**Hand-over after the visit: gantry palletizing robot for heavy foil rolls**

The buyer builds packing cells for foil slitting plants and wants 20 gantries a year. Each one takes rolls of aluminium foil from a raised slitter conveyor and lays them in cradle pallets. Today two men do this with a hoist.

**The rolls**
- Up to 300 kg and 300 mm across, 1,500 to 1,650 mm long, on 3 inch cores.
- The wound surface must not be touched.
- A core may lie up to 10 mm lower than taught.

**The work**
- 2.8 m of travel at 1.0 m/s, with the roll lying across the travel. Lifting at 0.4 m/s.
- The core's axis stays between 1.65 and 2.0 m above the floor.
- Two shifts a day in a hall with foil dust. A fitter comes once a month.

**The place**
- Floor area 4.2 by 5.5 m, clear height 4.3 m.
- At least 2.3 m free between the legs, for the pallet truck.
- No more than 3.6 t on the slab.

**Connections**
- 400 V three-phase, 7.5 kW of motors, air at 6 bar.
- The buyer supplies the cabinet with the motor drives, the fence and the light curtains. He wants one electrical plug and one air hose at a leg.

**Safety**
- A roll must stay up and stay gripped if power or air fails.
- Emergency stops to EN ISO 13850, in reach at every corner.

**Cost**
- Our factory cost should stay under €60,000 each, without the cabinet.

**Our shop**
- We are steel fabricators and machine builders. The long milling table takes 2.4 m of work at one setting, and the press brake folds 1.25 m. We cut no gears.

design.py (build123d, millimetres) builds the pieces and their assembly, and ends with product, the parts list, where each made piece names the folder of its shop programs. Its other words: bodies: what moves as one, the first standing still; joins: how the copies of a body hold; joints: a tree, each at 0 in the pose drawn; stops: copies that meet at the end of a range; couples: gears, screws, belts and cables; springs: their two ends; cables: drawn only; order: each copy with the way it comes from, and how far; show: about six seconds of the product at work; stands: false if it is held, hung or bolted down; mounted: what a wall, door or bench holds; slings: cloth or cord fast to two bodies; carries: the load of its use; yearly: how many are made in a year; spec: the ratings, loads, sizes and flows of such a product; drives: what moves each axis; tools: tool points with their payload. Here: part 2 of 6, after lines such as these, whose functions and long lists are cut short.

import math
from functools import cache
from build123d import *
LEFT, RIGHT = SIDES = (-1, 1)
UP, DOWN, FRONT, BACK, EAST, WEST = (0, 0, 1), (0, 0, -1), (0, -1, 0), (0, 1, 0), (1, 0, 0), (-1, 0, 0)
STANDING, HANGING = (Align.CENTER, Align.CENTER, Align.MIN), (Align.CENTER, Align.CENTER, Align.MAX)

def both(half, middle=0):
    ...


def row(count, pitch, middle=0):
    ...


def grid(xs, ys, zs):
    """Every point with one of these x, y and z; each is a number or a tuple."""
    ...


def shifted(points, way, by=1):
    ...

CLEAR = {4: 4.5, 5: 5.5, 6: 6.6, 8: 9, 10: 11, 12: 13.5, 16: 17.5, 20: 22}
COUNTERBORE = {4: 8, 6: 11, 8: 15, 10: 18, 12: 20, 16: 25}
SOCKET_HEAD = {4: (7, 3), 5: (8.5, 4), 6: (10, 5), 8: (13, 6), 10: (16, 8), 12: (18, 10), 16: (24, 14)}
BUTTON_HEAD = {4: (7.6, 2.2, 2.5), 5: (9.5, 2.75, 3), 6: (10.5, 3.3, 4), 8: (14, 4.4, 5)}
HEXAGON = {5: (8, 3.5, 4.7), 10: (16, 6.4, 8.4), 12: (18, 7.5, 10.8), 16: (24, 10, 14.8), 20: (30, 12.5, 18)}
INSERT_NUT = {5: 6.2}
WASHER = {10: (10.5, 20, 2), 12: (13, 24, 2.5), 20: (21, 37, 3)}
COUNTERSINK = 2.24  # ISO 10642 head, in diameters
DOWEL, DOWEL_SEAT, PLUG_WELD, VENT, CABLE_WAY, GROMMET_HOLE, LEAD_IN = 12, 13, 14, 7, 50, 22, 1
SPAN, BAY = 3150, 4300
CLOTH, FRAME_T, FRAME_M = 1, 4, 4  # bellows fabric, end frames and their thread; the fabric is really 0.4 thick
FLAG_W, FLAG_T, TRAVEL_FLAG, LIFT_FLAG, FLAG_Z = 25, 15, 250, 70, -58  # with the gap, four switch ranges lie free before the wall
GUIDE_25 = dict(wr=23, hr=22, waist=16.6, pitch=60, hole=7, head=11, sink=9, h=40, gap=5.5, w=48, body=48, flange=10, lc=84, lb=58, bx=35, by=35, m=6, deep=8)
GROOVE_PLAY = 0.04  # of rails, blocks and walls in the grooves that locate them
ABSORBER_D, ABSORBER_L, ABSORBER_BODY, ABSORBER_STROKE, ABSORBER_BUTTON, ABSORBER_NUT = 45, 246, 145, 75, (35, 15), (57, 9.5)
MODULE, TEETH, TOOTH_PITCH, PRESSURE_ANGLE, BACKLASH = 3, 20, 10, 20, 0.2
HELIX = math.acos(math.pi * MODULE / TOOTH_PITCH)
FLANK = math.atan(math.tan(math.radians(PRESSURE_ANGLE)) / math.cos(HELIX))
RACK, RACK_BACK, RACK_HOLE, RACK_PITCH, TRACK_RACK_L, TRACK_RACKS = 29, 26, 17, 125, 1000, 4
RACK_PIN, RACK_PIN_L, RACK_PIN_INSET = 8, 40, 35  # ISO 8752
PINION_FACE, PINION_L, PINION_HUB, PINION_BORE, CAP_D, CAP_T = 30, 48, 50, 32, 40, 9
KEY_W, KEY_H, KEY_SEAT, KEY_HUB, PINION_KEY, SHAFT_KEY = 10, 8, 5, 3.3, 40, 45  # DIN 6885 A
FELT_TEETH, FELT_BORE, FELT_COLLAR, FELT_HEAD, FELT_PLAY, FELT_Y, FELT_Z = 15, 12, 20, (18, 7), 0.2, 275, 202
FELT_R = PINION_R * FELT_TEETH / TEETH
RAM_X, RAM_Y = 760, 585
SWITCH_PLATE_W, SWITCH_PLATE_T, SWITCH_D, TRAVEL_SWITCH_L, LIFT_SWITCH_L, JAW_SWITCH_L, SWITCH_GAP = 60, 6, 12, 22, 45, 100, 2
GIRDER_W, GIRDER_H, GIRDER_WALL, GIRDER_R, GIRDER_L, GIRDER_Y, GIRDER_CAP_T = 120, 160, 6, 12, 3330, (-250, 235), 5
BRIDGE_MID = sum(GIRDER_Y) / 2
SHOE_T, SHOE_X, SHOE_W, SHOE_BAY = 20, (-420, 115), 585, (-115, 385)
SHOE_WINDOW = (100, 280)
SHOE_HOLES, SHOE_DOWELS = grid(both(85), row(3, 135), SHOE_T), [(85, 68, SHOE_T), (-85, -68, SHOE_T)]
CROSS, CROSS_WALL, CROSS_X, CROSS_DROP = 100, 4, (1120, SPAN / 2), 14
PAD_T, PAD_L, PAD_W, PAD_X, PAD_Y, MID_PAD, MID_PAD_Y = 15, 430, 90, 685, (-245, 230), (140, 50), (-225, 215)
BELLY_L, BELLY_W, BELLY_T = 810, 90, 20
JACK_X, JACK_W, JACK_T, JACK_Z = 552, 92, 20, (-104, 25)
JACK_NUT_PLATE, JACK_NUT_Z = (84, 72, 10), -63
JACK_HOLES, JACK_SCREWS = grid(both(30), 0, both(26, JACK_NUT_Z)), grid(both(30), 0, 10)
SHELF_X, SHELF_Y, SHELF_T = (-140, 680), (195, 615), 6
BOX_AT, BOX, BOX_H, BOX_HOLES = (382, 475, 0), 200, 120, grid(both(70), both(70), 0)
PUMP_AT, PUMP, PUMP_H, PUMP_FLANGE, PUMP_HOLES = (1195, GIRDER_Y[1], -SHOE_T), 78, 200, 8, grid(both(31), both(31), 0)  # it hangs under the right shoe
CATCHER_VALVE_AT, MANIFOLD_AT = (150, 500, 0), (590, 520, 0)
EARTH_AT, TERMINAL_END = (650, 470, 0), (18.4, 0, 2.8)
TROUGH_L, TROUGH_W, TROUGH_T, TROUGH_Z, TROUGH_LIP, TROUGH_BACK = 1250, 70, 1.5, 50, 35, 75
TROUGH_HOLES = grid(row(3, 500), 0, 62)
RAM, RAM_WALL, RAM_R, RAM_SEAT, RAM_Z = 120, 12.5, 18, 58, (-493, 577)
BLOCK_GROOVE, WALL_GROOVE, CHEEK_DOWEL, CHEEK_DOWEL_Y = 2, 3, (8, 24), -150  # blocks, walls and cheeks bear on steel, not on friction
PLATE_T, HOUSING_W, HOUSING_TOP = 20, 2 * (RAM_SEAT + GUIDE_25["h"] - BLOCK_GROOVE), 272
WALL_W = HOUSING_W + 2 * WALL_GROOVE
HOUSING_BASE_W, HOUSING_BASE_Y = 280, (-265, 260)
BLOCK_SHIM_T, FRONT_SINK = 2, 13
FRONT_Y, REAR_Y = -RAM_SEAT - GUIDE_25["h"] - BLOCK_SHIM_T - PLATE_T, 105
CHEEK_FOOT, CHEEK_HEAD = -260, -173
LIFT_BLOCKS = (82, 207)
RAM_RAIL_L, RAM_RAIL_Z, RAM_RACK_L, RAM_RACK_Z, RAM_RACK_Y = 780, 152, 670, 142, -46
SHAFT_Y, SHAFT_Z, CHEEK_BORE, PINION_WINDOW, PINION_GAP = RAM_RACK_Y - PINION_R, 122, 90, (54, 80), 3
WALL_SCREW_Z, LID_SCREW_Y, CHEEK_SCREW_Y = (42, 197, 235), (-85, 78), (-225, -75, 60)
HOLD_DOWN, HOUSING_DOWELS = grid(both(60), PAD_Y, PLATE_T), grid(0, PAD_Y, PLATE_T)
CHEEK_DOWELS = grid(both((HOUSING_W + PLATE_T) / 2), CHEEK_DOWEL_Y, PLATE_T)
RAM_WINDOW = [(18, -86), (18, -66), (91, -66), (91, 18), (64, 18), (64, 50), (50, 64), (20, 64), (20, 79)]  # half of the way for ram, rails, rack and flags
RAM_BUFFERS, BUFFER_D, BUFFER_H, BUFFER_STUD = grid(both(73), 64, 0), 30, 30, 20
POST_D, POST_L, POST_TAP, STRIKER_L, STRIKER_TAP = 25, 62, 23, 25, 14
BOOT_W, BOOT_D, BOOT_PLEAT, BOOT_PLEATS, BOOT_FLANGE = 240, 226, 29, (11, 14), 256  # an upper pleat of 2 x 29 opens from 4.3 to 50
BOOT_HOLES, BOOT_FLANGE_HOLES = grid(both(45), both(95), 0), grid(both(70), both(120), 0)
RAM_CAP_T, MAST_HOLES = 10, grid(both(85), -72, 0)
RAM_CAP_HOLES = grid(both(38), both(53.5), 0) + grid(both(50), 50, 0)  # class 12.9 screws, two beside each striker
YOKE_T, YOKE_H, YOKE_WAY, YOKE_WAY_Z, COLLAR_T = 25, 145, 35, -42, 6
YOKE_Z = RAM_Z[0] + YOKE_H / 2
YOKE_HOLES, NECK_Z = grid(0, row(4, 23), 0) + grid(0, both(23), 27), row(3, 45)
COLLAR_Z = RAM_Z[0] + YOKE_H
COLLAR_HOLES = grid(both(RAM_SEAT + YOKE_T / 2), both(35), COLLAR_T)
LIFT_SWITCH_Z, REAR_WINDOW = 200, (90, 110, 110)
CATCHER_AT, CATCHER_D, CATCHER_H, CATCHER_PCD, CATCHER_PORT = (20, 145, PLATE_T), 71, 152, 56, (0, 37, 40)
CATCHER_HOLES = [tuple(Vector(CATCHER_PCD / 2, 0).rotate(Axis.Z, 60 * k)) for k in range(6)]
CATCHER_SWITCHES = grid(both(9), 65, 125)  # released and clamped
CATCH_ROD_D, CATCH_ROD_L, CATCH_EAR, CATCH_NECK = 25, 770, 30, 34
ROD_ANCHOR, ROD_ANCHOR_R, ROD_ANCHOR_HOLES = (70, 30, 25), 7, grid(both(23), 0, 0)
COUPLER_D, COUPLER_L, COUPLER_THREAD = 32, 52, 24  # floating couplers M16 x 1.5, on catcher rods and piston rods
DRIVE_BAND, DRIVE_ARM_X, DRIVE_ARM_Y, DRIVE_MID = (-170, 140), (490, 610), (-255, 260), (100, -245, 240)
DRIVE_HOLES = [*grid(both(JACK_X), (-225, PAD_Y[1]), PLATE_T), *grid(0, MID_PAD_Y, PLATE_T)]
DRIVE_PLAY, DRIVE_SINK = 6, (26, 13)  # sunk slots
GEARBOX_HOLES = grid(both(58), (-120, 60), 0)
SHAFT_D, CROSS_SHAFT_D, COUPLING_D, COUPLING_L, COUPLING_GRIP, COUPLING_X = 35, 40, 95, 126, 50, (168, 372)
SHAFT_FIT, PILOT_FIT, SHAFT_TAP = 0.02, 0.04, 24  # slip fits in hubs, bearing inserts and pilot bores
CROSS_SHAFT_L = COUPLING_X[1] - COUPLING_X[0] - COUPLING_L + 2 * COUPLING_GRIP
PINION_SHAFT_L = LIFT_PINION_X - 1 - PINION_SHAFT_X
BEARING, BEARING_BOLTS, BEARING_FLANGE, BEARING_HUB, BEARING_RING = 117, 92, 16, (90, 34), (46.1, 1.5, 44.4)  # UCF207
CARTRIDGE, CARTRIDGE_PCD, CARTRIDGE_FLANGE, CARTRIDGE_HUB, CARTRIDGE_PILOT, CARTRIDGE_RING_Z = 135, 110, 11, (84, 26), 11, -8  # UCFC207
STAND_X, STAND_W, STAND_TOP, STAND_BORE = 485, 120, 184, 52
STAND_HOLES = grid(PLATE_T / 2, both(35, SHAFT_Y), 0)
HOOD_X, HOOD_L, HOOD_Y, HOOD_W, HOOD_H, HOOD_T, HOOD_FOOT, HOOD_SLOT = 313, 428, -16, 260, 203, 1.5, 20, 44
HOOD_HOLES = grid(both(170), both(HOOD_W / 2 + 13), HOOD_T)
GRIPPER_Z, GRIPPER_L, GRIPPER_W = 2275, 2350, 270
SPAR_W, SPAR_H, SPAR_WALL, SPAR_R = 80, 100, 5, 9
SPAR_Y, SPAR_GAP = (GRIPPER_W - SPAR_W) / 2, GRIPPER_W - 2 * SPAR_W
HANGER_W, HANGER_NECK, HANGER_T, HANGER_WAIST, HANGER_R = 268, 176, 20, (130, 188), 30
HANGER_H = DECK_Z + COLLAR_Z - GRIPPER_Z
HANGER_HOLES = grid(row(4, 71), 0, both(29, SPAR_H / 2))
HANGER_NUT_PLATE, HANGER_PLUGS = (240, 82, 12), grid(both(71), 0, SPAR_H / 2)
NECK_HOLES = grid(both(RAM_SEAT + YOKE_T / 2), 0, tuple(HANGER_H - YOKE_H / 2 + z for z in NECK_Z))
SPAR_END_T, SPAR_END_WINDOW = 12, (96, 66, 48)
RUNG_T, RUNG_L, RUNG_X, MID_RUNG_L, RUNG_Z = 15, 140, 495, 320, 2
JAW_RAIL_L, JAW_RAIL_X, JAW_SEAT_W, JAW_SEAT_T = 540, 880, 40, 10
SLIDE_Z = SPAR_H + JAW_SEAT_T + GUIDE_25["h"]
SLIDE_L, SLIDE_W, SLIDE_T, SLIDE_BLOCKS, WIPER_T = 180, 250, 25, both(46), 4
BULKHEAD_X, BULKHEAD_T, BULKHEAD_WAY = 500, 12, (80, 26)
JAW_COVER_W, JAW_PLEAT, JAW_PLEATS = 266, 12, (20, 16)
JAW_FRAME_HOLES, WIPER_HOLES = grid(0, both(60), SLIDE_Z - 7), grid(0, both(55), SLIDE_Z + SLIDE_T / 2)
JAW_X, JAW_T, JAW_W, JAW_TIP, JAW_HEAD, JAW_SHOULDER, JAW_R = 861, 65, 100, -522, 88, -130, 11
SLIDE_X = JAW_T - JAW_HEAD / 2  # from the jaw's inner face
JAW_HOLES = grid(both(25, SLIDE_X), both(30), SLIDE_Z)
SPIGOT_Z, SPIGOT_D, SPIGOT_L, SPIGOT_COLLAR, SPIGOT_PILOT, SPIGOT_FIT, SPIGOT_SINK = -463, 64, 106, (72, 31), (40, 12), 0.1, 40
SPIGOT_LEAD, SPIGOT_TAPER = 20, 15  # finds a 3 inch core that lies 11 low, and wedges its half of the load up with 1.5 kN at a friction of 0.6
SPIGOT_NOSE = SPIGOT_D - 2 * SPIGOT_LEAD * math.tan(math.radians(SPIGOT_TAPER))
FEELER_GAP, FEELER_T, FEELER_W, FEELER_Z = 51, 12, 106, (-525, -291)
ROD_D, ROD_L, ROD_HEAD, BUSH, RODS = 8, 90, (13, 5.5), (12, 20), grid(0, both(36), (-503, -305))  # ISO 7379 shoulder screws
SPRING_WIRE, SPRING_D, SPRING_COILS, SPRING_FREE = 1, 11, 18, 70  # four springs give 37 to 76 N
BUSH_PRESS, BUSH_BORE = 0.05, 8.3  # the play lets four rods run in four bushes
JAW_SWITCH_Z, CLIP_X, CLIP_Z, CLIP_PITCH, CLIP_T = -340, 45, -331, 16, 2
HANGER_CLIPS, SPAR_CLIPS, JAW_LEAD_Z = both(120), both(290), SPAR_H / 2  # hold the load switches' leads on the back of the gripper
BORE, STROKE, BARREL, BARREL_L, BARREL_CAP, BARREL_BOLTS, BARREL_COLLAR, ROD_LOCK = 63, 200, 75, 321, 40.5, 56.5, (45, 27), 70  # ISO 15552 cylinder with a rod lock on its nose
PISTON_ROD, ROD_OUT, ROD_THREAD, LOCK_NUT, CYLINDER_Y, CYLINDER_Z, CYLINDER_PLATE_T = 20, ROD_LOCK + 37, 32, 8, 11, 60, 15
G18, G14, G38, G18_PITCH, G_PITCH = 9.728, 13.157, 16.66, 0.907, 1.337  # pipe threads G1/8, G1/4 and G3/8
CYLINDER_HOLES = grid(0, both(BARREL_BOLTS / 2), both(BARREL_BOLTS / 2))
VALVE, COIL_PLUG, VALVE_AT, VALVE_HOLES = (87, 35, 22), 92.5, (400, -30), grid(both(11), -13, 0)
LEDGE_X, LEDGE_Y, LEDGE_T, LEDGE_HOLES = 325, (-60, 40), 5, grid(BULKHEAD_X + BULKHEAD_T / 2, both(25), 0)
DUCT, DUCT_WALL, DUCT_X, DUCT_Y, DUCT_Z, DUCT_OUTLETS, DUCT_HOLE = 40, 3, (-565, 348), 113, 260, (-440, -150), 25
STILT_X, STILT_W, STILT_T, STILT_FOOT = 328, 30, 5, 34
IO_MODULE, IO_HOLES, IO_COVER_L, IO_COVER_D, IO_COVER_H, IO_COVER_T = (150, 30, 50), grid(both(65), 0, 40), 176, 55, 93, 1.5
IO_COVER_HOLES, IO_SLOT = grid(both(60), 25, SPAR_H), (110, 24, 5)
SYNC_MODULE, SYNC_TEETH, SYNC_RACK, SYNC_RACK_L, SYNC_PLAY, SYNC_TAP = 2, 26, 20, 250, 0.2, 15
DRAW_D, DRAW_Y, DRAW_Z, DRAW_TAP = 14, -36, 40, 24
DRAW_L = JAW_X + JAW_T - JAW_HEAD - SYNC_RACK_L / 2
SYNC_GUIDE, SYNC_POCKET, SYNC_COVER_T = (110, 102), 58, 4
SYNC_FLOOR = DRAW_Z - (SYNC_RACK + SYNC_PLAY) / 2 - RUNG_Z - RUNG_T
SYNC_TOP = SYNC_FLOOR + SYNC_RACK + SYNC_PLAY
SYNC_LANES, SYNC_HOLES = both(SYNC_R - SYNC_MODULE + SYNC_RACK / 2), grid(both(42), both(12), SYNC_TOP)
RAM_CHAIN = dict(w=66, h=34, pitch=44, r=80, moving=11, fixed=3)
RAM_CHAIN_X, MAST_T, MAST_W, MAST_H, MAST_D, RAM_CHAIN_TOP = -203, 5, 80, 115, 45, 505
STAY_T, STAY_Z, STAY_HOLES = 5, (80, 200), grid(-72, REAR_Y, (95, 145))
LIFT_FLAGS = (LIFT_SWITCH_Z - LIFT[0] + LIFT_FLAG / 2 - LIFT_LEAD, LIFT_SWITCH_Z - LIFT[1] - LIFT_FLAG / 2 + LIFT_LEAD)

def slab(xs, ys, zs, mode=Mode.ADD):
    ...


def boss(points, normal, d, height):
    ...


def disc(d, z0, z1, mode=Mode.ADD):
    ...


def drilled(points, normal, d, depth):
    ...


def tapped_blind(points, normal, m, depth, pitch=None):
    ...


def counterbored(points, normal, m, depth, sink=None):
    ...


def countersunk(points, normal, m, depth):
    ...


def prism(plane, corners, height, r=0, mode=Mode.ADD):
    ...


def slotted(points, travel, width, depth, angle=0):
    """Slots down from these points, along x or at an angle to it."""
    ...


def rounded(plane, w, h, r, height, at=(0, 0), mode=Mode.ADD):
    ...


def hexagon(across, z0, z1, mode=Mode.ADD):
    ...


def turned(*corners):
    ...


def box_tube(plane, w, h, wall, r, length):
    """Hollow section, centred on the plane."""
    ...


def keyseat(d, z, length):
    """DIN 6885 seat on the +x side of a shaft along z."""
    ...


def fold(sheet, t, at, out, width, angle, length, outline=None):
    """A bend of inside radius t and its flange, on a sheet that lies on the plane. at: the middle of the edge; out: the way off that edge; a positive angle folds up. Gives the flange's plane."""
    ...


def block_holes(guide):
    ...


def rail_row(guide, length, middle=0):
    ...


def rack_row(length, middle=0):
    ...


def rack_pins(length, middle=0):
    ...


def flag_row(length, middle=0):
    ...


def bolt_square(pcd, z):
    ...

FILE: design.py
def deck_holes(k, origin):
    """Screws and dowels over the front (0) or rear (1) girder, from a point of the bridge's top: they go through pad and wall together."""
    housings = lambda points: [p for x in both(RAM_X) for p in shifted(points, EAST, x)]
    return [shifted([(x, y, 0) for x, y, _ in points if (y > 0) == k], origin, -1) for points in (housings(HOLD_DOWN) + DRIVE_HOLES, housings(HOUSING_DOWELS))]


def girder_holes(k):
    return deck_holes(k, (0, GIRDER_Y[k], -GIRDER_H / 2))


def pad_holes(k):
    return [[p for p in points if abs(p[0]) < PAD_L / 2] for points in deck_holes(k, (PAD_X, PAD_Y[k], -PAD_T))]


def make_front_girder():
    with BuildPart() as girder:
        box_tube(Plane.YZ, GIRDER_W, GIRDER_H, GIRDER_WALL, GIRDER_R, GIRDER_L)
        for points, d in zip(girder_holes(0), (12, DOWEL)):
            drilled(points, UP, d, GIRDER_WALL)
        drilled([p for x in both(JACK_X) for p in shifted(JACK_HOLES, (x, -GIRDER_W / 2, GIRDER_H / 2 + PAD_T))], FRONT, CLEAR[10], GIRDER_WALL)
        drilled(grid(both(JACK_X), -GIRDER_W / 2, GIRDER_H / 2 + PAD_T + JACK_NUT_Z), FRONT, PLUG_WELD, GIRDER_WALL)
    return girder.part


def nut_plate(size, z, holes, m):
    """Gives screws a full thread behind a tube's thin wall."""
    with BuildPart() as plate:
        rounded(Plane.XZ.offset(-size[2]), *size[:2], 5, size[2], (0, z))
        drilled(holes, FRONT, m, size[2])
    return plate.part


def make_jack_nut_plate():
    return nut_plate(JACK_NUT_PLATE, JACK_NUT_Z, JACK_HOLES, 10)


def make_rear_girder():
    with BuildPart() as girder:
        box_tube(Plane.YZ, GIRDER_W, GIRDER_H, GIRDER_WALL, GIRDER_R, GIRDER_L)
        for points, d in zip(girder_holes(1), (12, DOWEL)):
            drilled(points, UP, d, GIRDER_WALL)
        drilled([p for x in both(TROUGH_L / 2) for p in shifted(TROUGH_HOLES, (x, GIRDER_W / 2, TROUGH_Z - GIRDER_H / 2))], BACK, 6, GIRDER_WALL)
    return girder.part


def make_girder_cap():
    with BuildPart() as cap:
        rounded(Plane.YZ, GIRDER_W - GIRDER_WALL, GIRDER_H - GIRDER_WALL, GIRDER_R - GIRDER_WALL / 2, GIRDER_CAP_T)
    return cap.part


def make_cross_tube():
    with BuildPart() as tube:
        box_tube(Plane.XZ, CROSS, CROSS, CROSS_WALL, 2 * CROSS_WALL, GIRDER_Y[1] - GIRDER_Y[0] - GIRDER_W)
        drilled([(0, 0, -CROSS / 2)], DOWN, VENT, CROSS_WALL)
    return tube.part


def make_bridge_shoe():
    """Dowelled on the left; the right one finds its place in its wide holes as the bridge is first run along the rails."""
    # Both are ground with the bridge ballasted to its sag at half payload, which leaves the blocks 0.15 mrad of roll; the sag is not drawn
    (toe, heel), (bay_x, bay_w) = SHOE_X, SHOE_BAY
    half = [(heel, SHOE_W / 2), (toe, SHOE_W / 2), (toe, bay_w / 2), (bay_x, bay_w / 2)]
    with BuildPart() as shoe:
        prism(Plane.XY, half + [(x, -y) for x, y in reversed(half)], SHOE_T, 10)
        rounded(Plane.XY, *SHOE_WINDOW, 20, SHOE_T, mode=Mode.SUBTRACT)
        drilled(SHOE_HOLES, UP, CLEAR[16], SHOE_T)
        tapped_blind(shifted(PUMP_HOLES, (PUMP_AT[0] - SPAN / 2, PUMP_AT[1] - BRIDGE_MID, 0)), DOWN, 6, 11)
        drilled(SHOE_DOWELS, UP, DOWEL, SHOE_T)
    return shoe.part


def top_pad(k):
    """Under a housing and an arm of the drive plate, on the front (0) or rear (1) girder; turned over for the left side."""
    with BuildPart() as pad:
        rounded(Plane.XY, PAD_L, PAD_W, 5, PAD_T)
        for points, d in zip(pad_holes(k), (12, DOWEL)):
            drilled(points, UP, d, PAD_T)
    return pad.part


def make_front_pad():
    return top_pad(0)


def make_rear_pad():
    return top_pad(1)


def make_middle_pad():
    with BuildPart() as pad:
        rounded(Plane.XY, *MID_PAD, 5, PAD_T)
        drilled([(0, 0, PAD_T)], UP, 12, PAD_T)
    return pad.part


def make_belly_strap():
    with BuildPart() as strap:
        rounded(Plane.XY, BELLY_L, BELLY_W, 5, BELLY_T)
    return strap.part


def make_service_deck():
    with BuildPart() as deck:
        prism(Plane.XY, [(SHELF_X[0], SHELF_Y[0]), (SHELF_X[1], SHELF_Y[0]), (SHELF_X[1], SHELF_Y[1]), (SHELF_X[0], SHELF_Y[1])], SHELF_T, 10)
        drilled(shifted(BOX_HOLES, BOX_AT), DOWN, CLEAR[8], SHELF_T)
        drilled([(CATCHER_VALVE_AT[0] - x, CATCHER_VALVE_AT[1] - y, 0) for x, y, _ in VALVE_HOLES] + shifted(VALVE_HOLES, MANIFOLD_AT), DOWN, 4, SHELF_T)
        drilled([EARTH_AT], DOWN, 6, SHELF_T)
    return deck.part


def make_cable_trough():
    t, length = TROUGH_T, TROUGH_L - 1
    with BuildPart() as trough:
        slab(both(length / 2), (2 * t, TROUGH_W - 2 * t), (0, t))
        fold(Plane.XY, t, (0, TROUGH_W - 2 * t), (0, 1), length, 90, TROUGH_LIP)
        fold(Plane.XY, t, (0, 2 * t), (0, -1), length, 90, TROUGH_BACK)
        drilled(TROUGH_HOLES, FRONT, CLEAR[6] + 1, t)
    return trough.part


def make_jack_block():
    """Its screws slide the drive plate into line with the housings' bearings, which squares the pinions to their racks."""
    with BuildPart() as block:
        rounded(Plane.XZ, JACK_W, JACK_Z[1] - JACK_Z[0], 4, JACK_T, (0, sum(JACK_Z) / 2))
        drilled(JACK_HOLES, BACK, CLEAR[10], JACK_T)
        drilled(JACK_SCREWS, BACK, 12, JACK_T)
    return block.part


# ---------------------------------------------------------------- lift drive

def make_drive_plate():
    (band_front, band_rear), (arm_in, arm_out), (arm_front, arm_rear), (mid_w, mid_front, mid_rear) = DRIVE_BAND, DRIVE_ARM_X, DRIVE_ARM_Y, DRIVE_MID
    half = [(mid_w / 2, mid_front), (mid_w / 2, band_front), (arm_in, band_front), (arm_in, arm_front), (arm_out, arm_front),
            (arm_out, arm_rear), (arm_in, arm_rear), (arm_in, band_rear), (mid_w / 2, band_rear), (mid_w / 2, mid_rear)]
    with BuildPart() as plate:
        prism(Plane.XY, half + [(-x, y) for x, y in reversed(half)], PLATE_T, 10)
        slotted(DRIVE_HOLES, DRIVE_PLAY, CLEAR[12], PLATE_T, 90)
        slotted(DRIVE_HOLES, DRIVE_PLAY, *DRIVE_SINK, 90)
        drilled(GEARBOX_HOLES + [(side * (STAND_X + x), y, 0) for side in SIDES for x, y, _ in STAND_HOLES], DOWN, CLEAR[10], PLATE_T)
        drilled([(at + x, HOOD_Y + y, 0) for at in both(HOOD_X) for x, y, _ in HOOD_HOLES], DOWN, 6, PLATE_T)
    return plate.part


def bearing_holes(x):
    return grid(x, both(BEARING_BOLTS / 2, SHAFT_Y), both(BEARING_BOLTS / 2, SHAFT_Z))


def make_bearing_stand():
    with BuildPart() as stand:
        rounded(Plane.YZ, STAND_W, STAND_TOP - PLATE_T, 2, PLATE_T, (0, (STAND_TOP + PLATE_T) / 2))
        drilled([(0, 0, SHAFT_Z)], WEST, STAND_BORE, PLATE_T)
        drilled(shifted(bearing_holes(0), FRONT, SHAFT_Y), WEST, 12, PLATE_T)  # UCF207
        tapped_blind(shifted(STAND_HOLES, (0, -SHAFT_Y, PLATE_T)), DOWN, 10, 20)
    return stand.part


def make_drive_cover():
    t = HOOD_T
    y, wall = HOOD_W / 2 - 2 * t, HOOD_H - 4 * t
    roof = Plane.XY.offset(HOOD_H - t)
    with BuildPart() as cover:
        slab(both(HOOD_L / 2), both(y), (HOOD_H - t, HOOD_H))
        for side in SIDES:
            skirt = fold(roof, t, (0, side * y), (0, side), HOOD_L, -90, wall)
            fold(skirt, t, (0, wall), (0, 1), HOOD_L, 90, HOOD_FOOT)
        drilled(HOOD_HOLES, UP, CLEAR[6] + 1, t)
    return cover.part


def make_drive_cover_end():
    t = HOOD_T
    with BuildPart() as end:
        rounded(Plane.YZ.offset(-t / 2), HOOD_W - 2 * t, HOOD_H - 2 * t, t, t, (0, HOOD_H / 2))
        with BuildSketch(Plane.YZ):
            with Locations((SHAFT_Y - HOOD_Y, 0)):
                SlotCenterToCenter(2 * (SHAFT_Z - PLATE_T), HOOD_SLOT, rotation=90)
        extrude(amount=t, both=True, mode=Mode.SUBTRACT)
    return end.part


def make_cross_shaft():
    end, seat, r, lead = CROSS_SHAFT_L / 2, CROSS_SHAFT_L / 2 - COUPLING_GRIP, (SHAFT_D - SHAFT_FIT) / 2, LEAD_IN
    half = [(CROSS_SHAFT_D / 2, seat), (r, seat), (r, end - lead), (r - lead, end), (0, end)]
    with BuildPart() as shaft:
        turned(*half, *[(x, -z) for x, z in reversed(half)])
        for z in both(end - COUPLING_GRIP / 2):
            keyseat(SHAFT_D, z, SHAFT_KEY)
    return shaft.part


def make_pinion_shaft():
    end, r, seat_r, lead = PINION_SHAFT_L, (SHAFT_D - SHAFT_FIT) / 2, (PINION_BORE - SHAFT_FIT) / 2, LEAD_IN
    shoulder = end + 1 - PINION_L
    with BuildPart() as shaft:
        turned((0, 0), (r - lead, 0), (r, lead), (r, shoulder), (seat_r, shoulder), (seat_r, end - lead), (seat_r - lead, end), (0, end))
        keyseat(SHAFT_D, COUPLING_GRIP / 2, SHAFT_KEY)
        keyseat(PINION_BORE, shoulder + PINION_L / 2, PINION_KEY)
        tapped_blind([(0, 0, end)], UP, 10, SHAFT_TAP)
    return shaft.part


def make_pinion_cap():
    with BuildPart() as cap:
        disc(CAP_D, 0, CAP_T)
        chamfer(cap.edges().group_by(Axis.Z)[-1], LEAD_IN)
        countersunk([(0, 0, CAP_T)], UP, 10, CAP_T)
    return cap.part


# ---------------------------------------------------------------- ram housings and rams

def ram_window(z):
    prism(Plane.XY.offset(z), RAM_WINDOW + [(-x, y) for x, y in reversed(RAM_WINDOW)], PLATE_T, 7, Mode.SUBTRACT)


def cheek_screws(x):
    """Where a cheek is screwed to the front wall, the rear wall and the lid."""
    return grid(x, FRONT_Y + PLATE_T / 2, WALL_SCREW_Z), grid(x, REAR_Y - PLATE_T / 2, WALL_SCREW_Z), grid(x, LID_SCREW_Y, HOUSING_TOP - PLATE_T / 2)


def side_block_screws(x):
    return [(x, y, at + z) for at in LIFT_BLOCKS for z, y, _ in block_holes(GUIDE_25)]


def front_block_screws():
    return [(x, FRONT_Y, at + z) for at in LIFT_BLOCKS for z, x, _ in block_holes(GUIDE_25)]


def make_housing_base():
    with BuildPart() as base:
        rounded(Plane.XY, HOUSING_BASE_W, HOUSING_BASE_Y[1] - HOUSING_BASE_Y[0], 5, PLATE_T, (0, sum(HOUSING_BASE_Y) / 2))
        ram_window(0)
        counterbored(HOLD_DOWN, UP, 12, PLATE_T)
        drilled(HOUSING_DOWELS, UP, DOWEL, PLATE_T)
        drilled(CHEEK_DOWELS, UP, CHEEK_DOWEL[0], CHEEK_DOWEL[1] / 2 + 1)
        counterbored(grid(both((HOUSING_W + PLATE_T) / 2), CHEEK_SCREW_Y, 0), DOWN, 10, PLATE_T)
        drilled(RAM_BUFFERS, DOWN, CLEAR[8], PLATE_T)
        tapped_blind(BOOT_FLANGE_HOLES, DOWN, 5, 11)
        drilled([CATCHER_AT], UP, CATCH_ROD_D + 5, PLATE_T)
        counterbored(shifted(CATCHER_HOLES, CATCHER_AT[:2]), DOWN, 6, PLATE_T)
    return base.part


def cartridge_holes(x):
    return [(x, SHAFT_Y + y, SHAFT_Z + z) for y, z, _ in bolt_square(CARTRIDGE_PCD, 0)]


def cheek_grooves(side, outer):
    """For the front wall, the rear wall and the side blocks."""
    face = -side * PLATE_T / 2
    grooves = [(FRONT_Y + PLATE_T / 2, PLATE_T, WALL_GROOVE), (REAR_Y, 2 * PLATE_T, WALL_GROOVE)] + [(0, GUIDE_25["w"], BLOCK_GROOVE)] * outer
    return [((face, face + side * depth), both((wide + GROOVE_PLAY) / 2, y), (PLATE_T, HOUSING_TOP)) for y, wide, depth in grooves]


def cheek(side, outer):
    """The wall on that side of a ram: the outer one carries two blocks, the inner one the pinion's bearing."""
    x, out = side * PLATE_T / 2, (side, 0, 0)
    with BuildPart() as plate:
        prism(Plane.YZ.offset(-PLATE_T / 2), [(CHEEK_FOOT, PLATE_T), (REAR_Y, PLATE_T), (REAR_Y, HOUSING_TOP), (CHEEK_HEAD, HOUSING_TOP), (CHEEK_FOOT, 2 * PLATE_T)], PLATE_T, 2)
        for groove in cheek_grooves(side, outer):
            slab(*groove, Mode.SUBTRACT)
        counterbored([p for holes in cheek_screws(x) for p in holes], out, 8, PLATE_T)
        tapped_blind(grid(0, CHEEK_SCREW_Y, PLATE_T), DOWN, 10, 20)
        drilled([(0, CHEEK_DOWEL_Y, PLATE_T)], DOWN, CHEEK_DOWEL[0], CHEEK_DOWEL[1] / 2 + 1)
        if outer:
            counterbored(side_block_screws(x), out, 6, PLATE_T, 9)
        else:
            drilled([(x, SHAFT_Y, SHAFT_Z)], out, CHEEK_BORE, PLATE_T)  # H7, for the pilot of a UCFC207; bored in one holding with the walls' grooves, it sets the pinion's centre distance
            drilled(cartridge_holes(x), out, 12, PLATE_T)
            counterbored([(x, RAM_RACK_Y - FELT_R, FELT_Z)], out, 8, PLATE_T)
    return plate.part


def make_left_outer_cheek():
    return cheek(LEFT, True)


def make_left_inner_cheek():
    return cheek(RIGHT, False)


def make_right_outer_cheek():
    return cheek(RIGHT, True)


def make_right_inner_cheek():
    return cheek(LEFT, False)


def front_wall(side):
    half, top, (deep, high) = WALL_W / 2, HOUSING_TOP - PLATE_T, PINION_WINDOW
    corners = [(-half, PLATE_T), (half, PLATE_T), (half, top), (-half, top), (-half, SHAFT_Z + high / 2), (deep - half, SHAFT_Z + high / 2), (deep - half, SHAFT_Z - high / 2), (-half, SHAFT_Z - high / 2)]
    with BuildPart() as wall:
        prism(Plane.XZ.offset(-PLATE_T), [(side * x, z) for x, z in corners], PLATE_T)
        fillet([e for e in wall.edges().filter_by(Axis.Y) if abs(e.center().X) < half - 1], 11)
        counterbored(shifted(front_block_screws(), FRONT, FRONT_Y), FRONT, 6, PLATE_T, FRONT_SINK)
        for edge in SIDES:
            tapped_blind(shifted(cheek_screws(edge * half)[0], FRONT, FRONT_Y), (edge, 0, 0), 8, 20)
    return wall.part


def make_left_front_wall():
    return front_wall(LEFT)


def make_right_front_wall():
    return front_wall(RIGHT)


def make_block_shim():
    """Ground to the gap that is left between the front wall and its blocks once the side blocks are tight in their groove."""
    (low, high), end = LIFT_BLOCKS, GUIDE_25["lb"] / 2
    with BuildPart() as shim:
        slab(both(GUIDE_25["w"] / 2), (0, BLOCK_SHIM_T), (low - end, high + end))
        drilled(shifted(front_block_screws(), FRONT, FRONT_Y), FRONT, CLEAR[6], BLOCK_SHIM_T)
    return shim.part


def make_rear_wall():
    with BuildPart() as wall:
        slab(both(WALL_W / 2), (-PLATE_T, 0), (PLATE_T, HOUSING_TOP - PLATE_T))
        rounded(Plane.XZ, *REAR_WINDOW[:2], 15, PLATE_T, (0, REAR_WINDOW[2]), Mode.SUBTRACT)  # for the grease lines
        drilled([(0, 0, LIFT_SWITCH_Z)], BACK, SWITCH_D, PLATE_T)  # M12 x 1
        drilled(shifted(STAY_HOLES, FRONT, REAR_Y), BACK, 8, PLATE_T)
        for edge in SIDES:
            tapped_blind(shifted(cheek_screws(edge * WALL_W / 2)[1], FRONT, REAR_Y), (edge, 0, 0), 8, 20)
    return wall.part


def make_housing_lid():
    with BuildPart() as lid:
        slab(both(HOUSING_W / 2), (FRONT_Y, REAR_Y), (-PLATE_T, 0))
        ram_window(-PLATE_T)
        drilled(RAM_BUFFERS, UP, 8, PLATE_T)
        counterbored(shifted(BOOT_HOLES, DOWN, PLATE_T), DOWN, FRAME_M, PLATE_T, 2 * FRAME_M)
        for edge in SIDES:
            tapped_blind(shifted(cheek_screws(edge * HOUSING_W / 2)[2], DOWN, HOUSING_TOP), (edge, 0, 0), 8, 17)
    return lid.part


def make_stop_post():
    with BuildPart() as post:
        disc(POST_D, -POST_L, 0)
        chamfer(post.edges().filter_by(GeomType.CIRCLE), LEAD_IN / 2)
        tapped_blind([(0, 0, 0)], UP, 8, POST_TAP)
        tapped_blind([(0, 0, -POST_L)], DOWN, 8, POST_TAP)
    return post.part


def make_striker():
    """Meets a lower buffer while the upper bellows still has room."""
    with BuildPart() as post:
        disc(POST_D, -STRIKER_L, 0)
        chamfer(post.edges().filter_by(GeomType.CIRCLE), LEAD_IN / 2)
        tapped_blind([(0, 0, 0)], UP, 8, STRIKER_TAP)
    return post.part


def ram_pins(side):
    return grid(-side * RAM_SEAT, RAM_RACK_Y + RACK_HOLE, rack_pins(RAM_RACK_L, RAM_RACK_Z))


def ram_seats(side):
    """What is cut from the tube: a groove for each rail, the whole face of the rack, and the seat of the outer yoke."""
    groove, inner, outer = both((GUIDE_25["wr"] + GROOVE_PLAY) / 2), (-side * RAM_SEAT, -side * RAM / 2), (side * RAM_SEAT, side * RAM / 2)
    return [(groove, (-RAM_SEAT, -RAM / 2), RAM_Z), (outer, groove, RAM_Z), (outer, both(RAM / 2), (RAM_Z[0], COLLAR_Z)), (inner, both(RAM / 2), RAM_Z)]

def ram(side):
    wall = RAM_WALL - (RAM / 2 - RAM_SEAT)
    rail = rail_row(GUIDE_25, RAM_RAIL_L, RAM_RAIL_Z)
    with BuildPart() as tube:
        box_tube(Plane.XY.offset(sum(RAM_Z) / 2), RAM, RAM, RAM_WALL, RAM_R, RAM_Z[1] - RAM_Z[0])
        for seat in ram_seats(side):
            slab(*seat, Mode.SUBTRACT)
        drilled(grid(0, -RAM_SEAT, rail), FRONT, 6, wall)  # size 25 rails: M6 at 60
        drilled(grid(side * RAM_SEAT, 0, rail), (side, 0, 0), 6, wall)
        drilled(grid(-side * RAM_SEAT, RAM_RACK_Y + RACK_HOLE, rack_row(RAM_RACK_L, RAM_RACK_Z)), (-side, 0, 0), 8, wall)
        drilled(ram_pins(side), (-side, 0, 0), RACK_PIN, wall)
        for face in SIDES:
            drilled(shifted(YOKE_HOLES, (face * RAM_SEAT, 0, YOKE_Z)), (face, 0, 0), 12, wall)
        drilled([(-side * RAM_SEAT, 0, YOKE_Z + YOKE_WAY_Z)], (-side, 0, 0), YOKE_WAY, wall)
        drilled([p for z in LIFT_FLAGS for p in grid(0, RAM / 2, flag_row(LIFT_FLAG, z))], BACK, 6, RAM_WALL)
        tapped_blind(shifted(RAM_CAP_HOLES, UP, RAM_Z[1]), UP, 6, 17)
    return tube.part


def make_left_ram():
    return ram(LEFT)


def make_right_ram():
    return ram(RIGHT)


def make_ram_cap():
    with BuildPart() as cap:
        rounded(Plane.XY, BOOT_W, BOOT_D, 3, RAM_CAP_T)
        disc(CABLE_WAY, 0, RAM_CAP_T, Mode.SUBTRACT)
        drilled(RAM_CAP_HOLES, DOWN, CLEAR[6], RAM_CAP_T)
        drilled(MAST_HOLES, DOWN, 6, RAM_CAP_T)
        countersunk(shifted(RAM_BUFFERS, UP, RAM_CAP_T), UP, 8, RAM_CAP_T)
        counterbored(shifted(BOOT_HOLES, UP, RAM_CAP_T), UP, FRAME_M, RAM_CAP_T, FRAME_M)
    return cap.part


def make_chain_mast():
    t = MAST_T
    front = t - REAR_Y
    with BuildPart() as mast:
        slab((RAM_CHAIN_X - MAST_W / 2, BOOT_W / 2), (front, MAST_D - REAR_Y), (0, t))
        fold(Plane.XY, t, (RAM_CHAIN_X, front), (0, -1), MAST_W, -90, MAST_H - 2 * t)
        drilled(MAST_HOLES, DOWN, CLEAR[6], t)
        drilled(holes_of(RAM_CHAIN_ENDS[0], RAM_CHAIN, MAST_AT), BACK, CLEAR[6], t)
    return mast.part


def make_chain_stay():
    tip, root, (low, high) = RAM_CHAIN_X - MAST_W / 2, -55, STAY_Z
    with BuildPart() as stay:
        prism(Plane.XZ.offset(-STAY_T), [(tip, low), (root, low), (root, high), (tip, high)], STAY_T, 5)
        drilled(shifted(STAY_HOLES, FRONT, REAR_Y), FRONT, CLEAR[8], STAY_T)
        drilled(holes_of(RAM_CHAIN_ENDS[1], RAM_CHAIN, STAY_AT), FRONT, CLEAR[6], STAY_T)
    return stay.part


def make_ram_collar():
    """Carries the lower bellows and meets the upper buffers."""
    with BuildPart() as collar:
        rounded(Plane.XY, BOOT_W, BOOT_D, 3, COLLAR_T)
        rounded(Plane.XY, RAM + 2, RAM + 2, RAM_R - 2, COLLAR_T, mode=Mode.SUBTRACT)
        drilled(COLLAR_HOLES, UP, CLEAR[6], COLLAR_T)
        drilled(BOOT_HOLES, DOWN, CLEAR[FRAME_M], COLLAR_T)
    return collar.part


def make_yoke():
    with BuildPart() as yoke:
        slab((0, YOKE_T), both(GRIPPER_W / 2), both(YOKE_H / 2))
        drilled(YOKE_HOLES, WEST, CLEAR[12], YOKE_T)
        drilled([(0, 0, YOKE_WAY_Z)], WEST, YOKE_WAY, YOKE_T)
        for end in SIDES:
            tapped_blind(grid(YOKE_T / 2, end * GRIPPER_W / 2, NECK_Z), (0, end, 0), 12, 24)
        tapped_blind([(YOKE_T / 2, y, YOKE_H / 2) for x, y, _ in COLLAR_HOLES if x > 0], UP, 6, 12)
    return yoke.part


def make_front_hanger():
    half = [(HANGER_W / 2, 0), (HANGER_W / 2, HANGER_WAIST[0]), (HANGER_NECK / 2, HANGER_WAIST[1]), (HANGER_NECK / 2, HANGER_H)]
    with BuildPart() as hanger:
        with BuildSketch(Plane.XZ) as outline:
            Polygon(*half, *[(-x, z) for x, z in reversed(half)], align=None)
            fillet([v for v in outline.vertices() if 1 < v.Y < HANGER_H - 1], HANGER_R)
        extrude(amount=HANGER_T)
        drilled(HANGER_HOLES + NECK_HOLES, BACK, CLEAR[12], HANGER_T)
    return hanger.part


def make_rear_hanger():
    """The milled roof of its T slot lies on the anchor of the catcher's rod."""
    x, (wide, _, high) = CATCHER_AT[0], ROD_ANCHOR
    with BuildPart() as hanger:
        add(make_front_hanger())
        rounded(Plane.XZ, wide + 1, high + 1, ROD_ANCHOR_R, HANGER_T, (x, HANGER_H - CATCH_EAR - (high + 1) / 2), Mode.SUBTRACT)
        slab(both(CATCH_NECK / 2, x), (-HANGER_T, 0), (HANGER_H - CATCH_EAR, HANGER_H), Mode.SUBTRACT)
        drilled(shifted(ROD_ANCHOR_HOLES, (x, -HANGER_T / 2, HANGER_H)), UP, CLEAR[5], CATCH_EAR)
        tapped_blind(grid(HANGER_CLIPS, 0, both(CLIP_PITCH / 2, JAW_LEAD_Z)), BACK, 4, 10)
    return hanger.part


def make_rod_anchor():
    """Bears with 390 mm2, or 51 MPa when the catcher holds 20 kN."""
    wide, deep, high = ROD_ANCHOR
    with BuildPart() as anchor:
        rounded(Plane.XZ.offset(-deep / 2), wide, high, ROD_ANCHOR_R, deep, (0, -high / 2))
        drilled([(0, 0, 0)], UP, 16, high)  # M16 x 1.5
        tapped_blind(ROD_ANCHOR_HOLES, UP, 5, 13)
    return anchor.part


# ---------------------------------------------------------------- gripper

def spar(side):
    """The gripper beam's front (-1) or rear (1) tube."""
    with BuildPart() as tube:
        box_tube(Plane((0, 0, SPAR_H / 2), x_dir=BACK, z_dir=EAST), SPAR_W, SPAR_H, SPAR_WALL, SPAR_R, GRIPPER_L - 2 * SPAR_END_T)
        for holes, d in ((HANGER_HOLES, CLEAR[12]), (HANGER_PLUGS, PLUG_WELD)):
            drilled([p for x in both(RAM_X) for p in shifted(holes, (x, side * SPAR_W / 2, 0))], (0, side, 0), d, SPAR_WALL)
        drilled([p for x in both(JAW_RAIL_X) for p in grid(rail_row(GUIDE_25, JAW_RAIL_L, x), 0, SPAR_H)], UP, 6, SPAR_WALL)  # tapped with the rails' seats
        if side < 0:
            drilled(shifted(IO_HOLES, FRONT, SPAR_W / 2), FRONT, 5, SPAR_WALL)
            drilled(shifted(IO_COVER_HOLES, FRONT, SPAR_W / 2), UP, 5, SPAR_WALL)
        else:
            drilled(grid(both(STILT_X), DUCT_Y - DUCT - SPAR_Y, SPAR_H), UP, 5, SPAR_WALL)
            drilled(grid(SPAR_CLIPS, SPAR_W / 2, both(CLIP_PITCH / 2, JAW_LEAD_Z)), BACK, 4, SPAR_WALL)
    return tube.part


def make_front_spar():
    return spar(-1)


def make_rear_spar():
    return spar(1)


def make_hanger_nut_plate():
    return nut_plate(HANGER_NUT_PLATE, SPAR_H / 2, HANGER_HOLES, 12)


def make_spar_end():
    with BuildPart() as plate:
        rounded(Plane.YZ, GRIPPER_W, SLIDE_Z + 4, 4, SPAR_END_T, (0, SLIDE_Z / 2 + 2))
        rounded(Plane.YZ, *SPAR_END_WINDOW[:2], 6, SPAR_END_T, (0, SPAR_END_WINDOW[2]), Mode.SUBTRACT)
        drilled(JAW_FRAME_HOLES, WEST, CLEAR[FRAME_M], SPAR_END_T)
    return plate.part


def rung(length):
    with BuildPart() as plate:
        slab(both(length / 2), both(SPAR_GAP / 2), (0, RUNG_T))
    return plate.part


def make_rung():
    return rung(RUNG_L)


def make_middle_rung():
    with BuildPart() as plate:
        add(rung(MID_RUNG_L))
        drilled(shifted(SYNC_HOLES, DOWN, SYNC_TOP), DOWN, 8, RUNG_T)
    return plate.part


def make_rack_guide():
    with BuildPart() as guide:
        rounded(Plane.XY, *SYNC_GUIDE, 3, SYNC_TOP)
        for y in SYNC_LANES:
            slab(both(SYNC_GUIDE[0] / 2), both((SYNC_RACK + SYNC_PLAY) / 2, y), (SYNC_FLOOR, SYNC_TOP), Mode.SUBTRACT)
        disc(SYNC_POCKET, SYNC_FLOOR, SYNC_TOP, Mode.SUBTRACT)
        disc(DOWEL, 0, SYNC_FLOOR, Mode.SUBTRACT)
        drilled(SYNC_HOLES, UP, CLEAR[8], SYNC_TOP)
    return guide.part


def make_rack_guide_cover():
    with BuildPart() as cover:
        rounded(Plane.XY, *SYNC_GUIDE, 3, SYNC_COVER_T)
        drilled(shifted(SYNC_HOLES, DOWN, SYNC_TOP), DOWN, CLEAR[8], SYNC_COVER_T)
    return cover.part


def make_draw_rod():
    with BuildPart() as rod:
        disc(DRAW_D, 0, DRAW_L)
        chamfer(rod.edges().filter_by(GeomType.CIRCLE), LEAD_IN / 2)
        tapped_blind([(0, 0, 0)], DOWN, 8, DRAW_TAP)
        tapped_blind([(0, 0, DRAW_L)], UP, 8, DRAW_TAP)
    return rod.part


def make_cylinder_plate():
    with BuildPart() as plate:
        slab((0, CYLINDER_PLATE_T), both(SPAR_GAP / 2, -CYLINDER_Y), both(SPAR_H - CYLINDER_Z))
        drilled([(0, 0, 0)], WEST, BARREL_COLLAR[0] + 3, CYLINDER_PLATE_T)  # ISO 15552 front face, bore 63, with room to centre the coupler at half stroke
        drilled(CYLINDER_HOLES, WEST, CLEAR[8] + 1.2, CYLINDER_PLATE_T)
        drilled([(0, DRAW_Y - CYLINDER_Y, DRAW_Z - CYLINDER_Z)], WEST, DRAW_D + 4, CYLINDER_PLATE_T)
    return plate.part


def make_jaw_rail_seat():
    with BuildPart() as seat:
        slab(both(JAW_RAIL_L / 2), both(JAW_SEAT_W / 2), (0, JAW_SEAT_T))
        drilled(grid(rail_row(GUIDE_25, JAW_RAIL_L), 0, JAW_SEAT_T), UP, 6, JAW_SEAT_T)  # size 25 rail: M6 at 60
    return seat.part


def make_bulkhead():
    with BuildPart() as plate:
        slab((0, BULKHEAD_T), both(JAW_COVER_W / 2), (SPAR_H, SLIDE_Z + 2))
        rounded(Plane.YZ, BULKHEAD_WAY[0], 2 * BULKHEAD_WAY[1], 6, BULKHEAD_T, (0, SPAR_H), Mode.SUBTRACT)  # hose way
        drilled(JAW_FRAME_HOLES, WEST, CLEAR[FRAME_M], BULKHEAD_T)
        tapped_blind(shifted(LEDGE_HOLES, (-BULKHEAD_X, 0, SLIDE_Z + 2)), UP, 5, 13)
    return plate.part


def make_valve_ledge():
    with BuildPart() as plate:
        prism(Plane.XY, [(LEDGE_X, LEDGE_Y[0]), (BULKHEAD_X + BULKHEAD_T + 2, LEDGE_Y[0]), (BULKHEAD_X + BULKHEAD_T + 2, LEDGE_Y[1]), (LEDGE_X, LEDGE_Y[1])], LEDGE_T, 3)
        drilled(LEDGE_HOLES, DOWN, CLEAR[5], LEDGE_T)
        drilled(shifted(VALVE_HOLES, (*VALVE_AT, 0)), DOWN, 4, LEDGE_T)
    return plate.part


def slide_block_screws():
    return [(SLIDE_X + at + x, rail + y, SLIDE_Z + SLIDE_T) for at in SLIDE_BLOCKS for rail in both(SPAR_Y) for x, y, _ in block_holes(GUIDE_25)]


def make_jaw_slide():
    here = (-SLIDE_X, 0, -SLIDE_Z)
    with BuildPart() as slide:
        rounded(Plane.XY, SLIDE_L, SLIDE_W, 2, SLIDE_T)
        counterbored(shifted(slide_block_screws(), here), UP, 6, SLIDE_T)
        counterbored(shifted(shifted(JAW_HOLES, here), UP, SLIDE_T), UP, 12, SLIDE_T)
        for end in SIDES:
            tapped_blind(shifted(WIPER_HOLES, (end * SLIDE_L / 2, 0, -SLIDE_Z)), (end, 0, 0), 5, 12)
    return slide.part


def make_slide_plate():
    """Closes a bellows at the slide."""
    with BuildPart() as plate:
        rounded(Plane.YZ.offset(-WIPER_T / 2), JAW_COVER_W, SLIDE_Z + SLIDE_T - SPAR_H - 2, 2, WIPER_T, (0, (SLIDE_Z + SLIDE_T + SPAR_H + 2) / 2))
        for y in both(SPAR_Y):
            rounded(Plane.YZ.offset(-WIPER_T / 2), JAW_SEAT_W + 12, 2 * (JAW_SEAT_T + GUIDE_25["hr"] + 3), 2, WIPER_T, (y, SPAR_H), Mode.SUBTRACT)
        drilled(shifted(WIPER_HOLES, EAST, WIPER_T / 2), EAST, CLEAR[5], WIPER_T)
        drilled(shifted(JAW_FRAME_HOLES, EAST, WIPER_T / 2), EAST, CLEAR[FRAME_M], WIPER_T)
    return plate.part


def make_jaw():
    heel = JAW_T - JAW_HEAD
    with BuildPart() as jaw:
        with BuildSketch(Plane.XZ) as outline:
            Polygon((0, JAW_TIP), (JAW_T, JAW_TIP), (JAW_T, SLIDE_Z), (heel, SLIDE_Z), (heel, JAW_SHOULDER), (0, JAW_SHOULDER), align=None)
            fillet([v for v in outline.vertices() if v.X > -1 and v.Y < 0], JAW_R)
        extrude(amount=JAW_W / 2, both=True)
        tapped_blind(JAW_HOLES, UP, 12, 31)
        tapped_blind([(heel, CYLINDER_Y, CYLINDER_Z)], WEST, 16, 28, 1.5)  # coupler M16 x 1.5
        counterbored([(JAW_T, DRAW_Y, DRAW_Z)], EAST, 8, JAW_HEAD)
        for face in SIDES:
            tapped_blind(grid(CLIP_X, face * JAW_W / 2, both(CLIP_PITCH / 2, CLIP_Z)), (0, face, 0), 4, 10)  # the cable's clip goes on whichever face is the rear one
        drilled([(0, 0, SPIGOT_Z)], WEST, SPIGOT_PILOT[0], SPIGOT_PILOT[1] + 1)
        tapped_blind([(0, 0, SPIGOT_Z)], WEST, 16, 48)
        drilled(RODS, WEST, *BUSH)
        drilled(RODS, WEST, CLEAR[8], JAW_T)
        drilled(shifted(RODS, EAST, JAW_T), EAST, COUNTERBORE[8], JAW_T + FEELER_GAP - ROD_L)
        drilled([(0, 0, JAW_SWITCH_Z)], WEST, SWITCH_D, JAW_T)  # M12 x 1
        drilled([(0, 0, JAW_SWITCH_Z)], WEST, CLEAR[12], JAW_T - 20)
    return jaw.part


def make_spigot():
    """Enters the load's core and carries its weight."""
    r, (collar_d, collar_l), (pilot_d, pilot_l) = SPIGOT_D / 2, SPIGOT_COLLAR, SPIGOT_PILOT
    pilot = (pilot_d - SPIGOT_FIT) / 2
    with BuildPart() as spigot:
        turned((0, -pilot_l), (pilot - 1, -pilot_l), (pilot, 1 - pilot_l), (pilot, 0), (collar_d / 2, 0), (collar_d / 2, collar_l), (r, collar_l), (r, SPIGOT_L - SPIGOT_LEAD), (SPIGOT_NOSE / 2, SPIGOT_L), (0, SPIGOT_L))
        counterbored([(0, 0, SPIGOT_L)], UP, 16, SPIGOT_L + pilot_l, SPIGOT_SINK)
    return spigot.part


def make_jaw_pad():
    with BuildPart() as pad:
        rounded(Plane.YZ, FEELER_W, FEELER_Z[1] - FEELER_Z[0], 6, FEELER_T, (0, sum(FEELER_Z) / 2 - SPIGOT_Z))
        drilled([(0, 0, 0)], WEST, SPIGOT_D + 2, FEELER_T)
        drilled(shifted(RODS, DOWN, SPIGOT_Z), WEST, 6, FEELER_T)
    return pad.part


def make_rod_bush():
    with BuildPart() as bush:
        disc(BUSH[0] + BUSH_PRESS, 0, BUSH[1])
        chamfer(bush.edges().group_by(Axis.Z)[-1], LEAD_IN / 2)
        disc(BUSH_BORE, 0, BUSH[1], Mode.SUBTRACT)
    return bush.part


def make_pad_spring():
    # Drawn as the tube that its coils fill
    with BuildPart() as spring:
        disc(SPRING_D, 0, FEELER_GAP)
        disc(SPRING_D - 2 * SPRING_WIRE, 0, FEELER_GAP, Mode.SUBTRACT)
    return spring.part


def make_duct():
    with BuildPart() as duct:
        slab(DUCT_X, both(DUCT / 2), (0, DUCT))
        slab(DUCT_X, both(DUCT / 2 - DUCT_WALL), (DUCT_WALL, DUCT - DUCT_WALL), Mode.SUBTRACT)
        drilled(grid(both(STILT_X), 0, 0), DOWN, CLEAR[5], DUCT_WALL)
        drilled(grid(both(STILT_X), 0, DUCT), UP, CLEAR[10], DUCT_WALL)  # lets screw and driver in
        drilled(grid(DUCT_OUTLETS, 0, 0), DOWN, DUCT_HOLE, DUCT_WALL)
    return duct.part


def make_duct_post():
    t = STILT_T
    rise = DUCT_Z - SPAR_H - 4 * t
    with BuildPart() as post:
        slab(both(STILT_W / 2), (-STILT_FOOT, -1.5 * t), (0, t))
        web = fold(Plane.XY, t, (0, -1.5 * t), (0, 1), STILT_W, 90, rise)
        fold(web, t, (0, rise), (0, 1), STILT_W, -90, STILT_FOOT - 1.5 * t)
        with BuildSketch(web):
            with Locations(*[(0, y) for y in both(rise / 4, rise / 2)]):
                SlotOverall(40, 9, rotation=90)
        extrude(amount=t, mode=Mode.SUBTRACT)
        drilled([(0, -DUCT / 2, t), (0, DUCT / 2, DUCT_Z - SPAR_H)], UP, CLEAR[5] + 1, t)
    return post.part


def make_module_cover():
    t = IO_COVER_T
    x, top, low = IO_COVER_L / 2 - 2 * t, SPAR_H - t, SPAR_H + 3 * t - IO_COVER_H
    face, deep = Plane.XZ.offset(IO_COVER_D - t), IO_COVER_D - 2 * t - 1
    with BuildPart() as cover:
        prism(face, [(-x, low), (x, low), (x, top), (-x, top)], t)
        fold(face, t, (0, top), (0, 1), 2 * x - 1, -90, deep + 38)
        fold(face, t, (0, low), (0, -1), 2 * x - 1, -90, deep)
        for side in SIDES:
            fold(face, t, (side * x, (top + low) / 2), (side, 0), top - low - 1, -90, deep)
        drilled(IO_COVER_HOLES, DOWN, CLEAR[5] + 1, t)
        rounded(Plane.XY.offset(SPAR_H), *IO_SLOT, t, (0, -IO_MODULE[1] / 2), Mode.SUBTRACT)  # cable way
    return cover.part


# ---------------------------------------------------------------- bought parts

def make_ring(bore, outside, t):
    with BuildPart() as ring:
        turned((bore / 2, 0), (outside / 2, 0), (outside / 2, t), (bore / 2, t))
    return ring.part


@cache
def make_fastener(name):
    standard, size = name.split()
    m, *rest = (float(v) for v in size.lstrip("M").split("x"))
    with BuildPart() as part:
        if standard == "ISO7089":
            add(make_ring(*WASHER[m]))
        elif standard in ("ISO4032", "ISO4035", "ISO7040"):
            hexagon(HEXAGON[m][0], 0, m / 2 if standard == "ISO4035" else HEXAGON[m][2])
            if standard == "ISO7040":
                disc(0.9 * HEXAGON[m][0], 0, INSERT_NUT[m])
            disc(m, 0, 2 * m, Mode.SUBTRACT)
        elif standard == "ISO2338":
            disc(m, 0, rest[0])
            chamfer(part.edges().filter_by(GeomType.CIRCLE), m / 10)
        else:
            disc(m, -rest[0], 0)
        if standard == "ISO4017":
            hexagon(HEXAGON[m][0], 0, HEXAGON[m][1])
        elif standard == "ISO4762":
            disc(SOCKET_HEAD[m][0], 0, m)
            hexagon(SOCKET_HEAD[m][1], 0.45 * m, m, Mode.SUBTRACT)
        elif standard == "ISO7380":
            d, high, key = BUTTON_HEAD[m]
            turned((0, 0), (d / 2, 0), (d / 2, 0.15 * high), (0.4 * d, 0.6 * high), (0.25 * d, high), (0, high))
            hexagon(key, 0.4 * high, high, Mode.SUBTRACT)
        elif standard == "ISO4026":
            chamfer(part.edges().group_by(Axis.Z)[0], m / 10)
            hexagon(m / 2, -0.4 * m, 0, Mode.SUBTRACT)
        elif standard == "ISO10642":
            Cone(m / 2, COUNTERSINK * m / 2, (COUNTERSINK - 1) * m / 2, align=HANGING)
            hexagon(round(0.62 * m), -0.44 * m, 0, Mode.SUBTRACT)
    return part.part


def rail_section(guide, length, play, mode):
    w, n, h = guide["wr"] / 2 + play, guide["waist"] / 2 + play, guide["hr"]
    half = [(w, -play), (w, h * 0.45), (n, h * 0.58), (n, h * 0.68), (w, h * 0.8), (w, h * 0.95 + play), (w - h * 0.05, h + play)]
    prism(Plane.YZ.offset(-length / 2), half + [(-y, z) for y, z in reversed(half)], length, mode=mode)


def make_rail(guide, length):
    holes = grid(rail_row(guide, length), 0, guide["hr"])
    with BuildPart() as rail:
        rail_section(guide, length, 0, Mode.ADD)
        drilled(holes, UP, guide["hole"], guide["hr"])
        drilled(holes, UP, guide["head"], guide["sink"])
    return rail.part


def make_block(guide):
    h, gap = guide["h"], guide["gap"]
    with BuildPart() as block:
        slab(both(guide["lb"] / 2), both(guide["body"] / 2), (gap, h))
        slab(both(guide["lb"] / 2), both(guide["w"] / 2), (h - guide["flange"], h))
        slab(both(guide["lc"] / 2), both(guide["body"] / 2 - 1), (gap, h - 2))  # end caps and wipers
        rail_section(guide, guide["lc"], 0.1, Mode.SUBTRACT)
        drilled(block_holes(guide), UP, guide["m"], guide["deep"])
    return block.part


def make_safety_catcher():
    with BuildPart() as catcher:
        disc(CATCHER_D, 0, CATCHER_H)
        chamfer(catcher.edges().group_by(Axis.Z)[-1], 2)
        boss([CATCHER_PORT], FRONT, 20, 5)
        boss(CATCHER_SWITCHES, FRONT, SWITCH_D, 36)
        disc(CATCH_ROD_D + 0.4, 0, CATCHER_H, Mode.SUBTRACT)
        drilled([CATCHER_PORT], BACK, G14, 10)
        drilled(CATCHER_HOLES, DOWN, 6, 15)
    return catcher.part


def make_catcher_rod():
    with BuildPart() as rod:
        disc(CATCH_ROD_D, 0, CATCH_ROD_L)
        chamfer(rod.edges().group_by(Axis.Z)[-1], 3)
        disc(16, -COUPLER_THREAD, 0)
    return rod.part


def make_coupler():
    # Its stud floats in its body, but both are drawn as one
    with BuildPart() as coupler:
        disc(16, -COUPLER_THREAD, 0)
        hexagon(24, 0, 8)
        disc(COUPLER_D, 8, COUPLER_L - 10)
        hexagon(27, COUPLER_L - 10, COUPLER_L)
        drilled([(0, 0, COUPLER_L)], UP, 16, COUPLER_THREAD + 3)
    return coupler.part


def make_absorber():
    """Along z, from the face of its button."""
    with BuildPart() as absorber:
        disc(ABSORBER_BUTTON[0], 0, ABSORBER_BUTTON[1])
        disc(14, 0, ABSORBER_L)
        disc(ABSORBER_D, ABSORBER_L - ABSORBER_BODY, ABSORBER_L)
    return absorber.part


def make_absorber_nut():
    with BuildPart() as nut:
        add(make_ring(ABSORBER_D, *ABSORBER_NUT))
        with PolarLocations(ABSORBER_NUT[0] / 2, 4):
            Box(5, 6, ABSORBER_NUT[1], align=STANDING, mode=Mode.SUBTRACT)  # for a hook spanner
    return nut.part


def rack_outline(length, back, module, pitch, flank, middle=0):
    """The corners of a rack, a few teeth longer than length, with a gap at middle."""
    tip, root = module, -1.25 * module
    gap = lambda y: (pitch + BACKLASH) / 4 + y * math.tan(flank)
    gaps = row(2 * int(length / (2 * pitch)) + 5, pitch, middle)
    teeth = [p for x in gaps for p in ((x - gap(tip), tip), (x - gap(root), root), (x + gap(root), root), (x + gap(tip), tip))]
    return [(teeth[0][0], -back), (teeth[-1][0], -back), *reversed(teeth)]


def make_jaw_rack():
    """Along x, with the pitch line on y = 0."""
    with BuildPart() as rack:
        prism(Plane.XY, rack_outline(SYNC_RACK_L, SYNC_RACK - SYNC_MODULE, SYNC_MODULE, math.pi * SYNC_MODULE, math.radians(PRESSURE_ANGLE)), SYNC_RACK)
        slab(both(SYNC_RACK_L / 2), both(SYNC_RACK), both(2 * SYNC_RACK), Mode.INTERSECT)
        drilled([RACK_END], EAST, 8, SYNC_TAP + 1)
    return rack.part


def make_rack(length, mesh_z):
    """Along x, with the pitch line on y = 0; at the height mesh_z, a gap lies in the middle."""
    skew = RACK * math.tan(HELIX)
    with BuildPart() as rack:
        with BuildSketch():
            Polygon(*rack_outline(length, RACK_BACK, MODULE, TOOTH_PITCH, FLANK, mesh_z * math.tan(HELIX)), align=None)
        extrude(amount=math.hypot(RACK, skew), dir=Vector(-skew, 0, RACK).normalized())
        slab(both(length / 2), both(RACK), both(2 * RACK), Mode.INTERSECT)
        counterbored(grid(rack_row(length), -RACK_HOLE, RACK), UP, 8, RACK)
        drilled(grid(rack_pins(length), -RACK_HOLE, RACK), UP, RACK_PIN, RACK)
    return rack.part


def make_rack_pin():
    """Drawn as it sits in its hole; it is 8.8 across when free."""
    with BuildPart() as pin:
        disc(RACK_PIN, -RACK_PIN_L, 0)
        chamfer(pin.edges().filter_by(GeomType.CIRCLE), 0.75)
        disc(RACK_PIN - 3, -RACK_PIN_L, 0, Mode.SUBTRACT)
        slab((0, RACK_PIN), both(0.5), (-RACK_PIN_L, 0), Mode.SUBTRACT)
    return pin.part
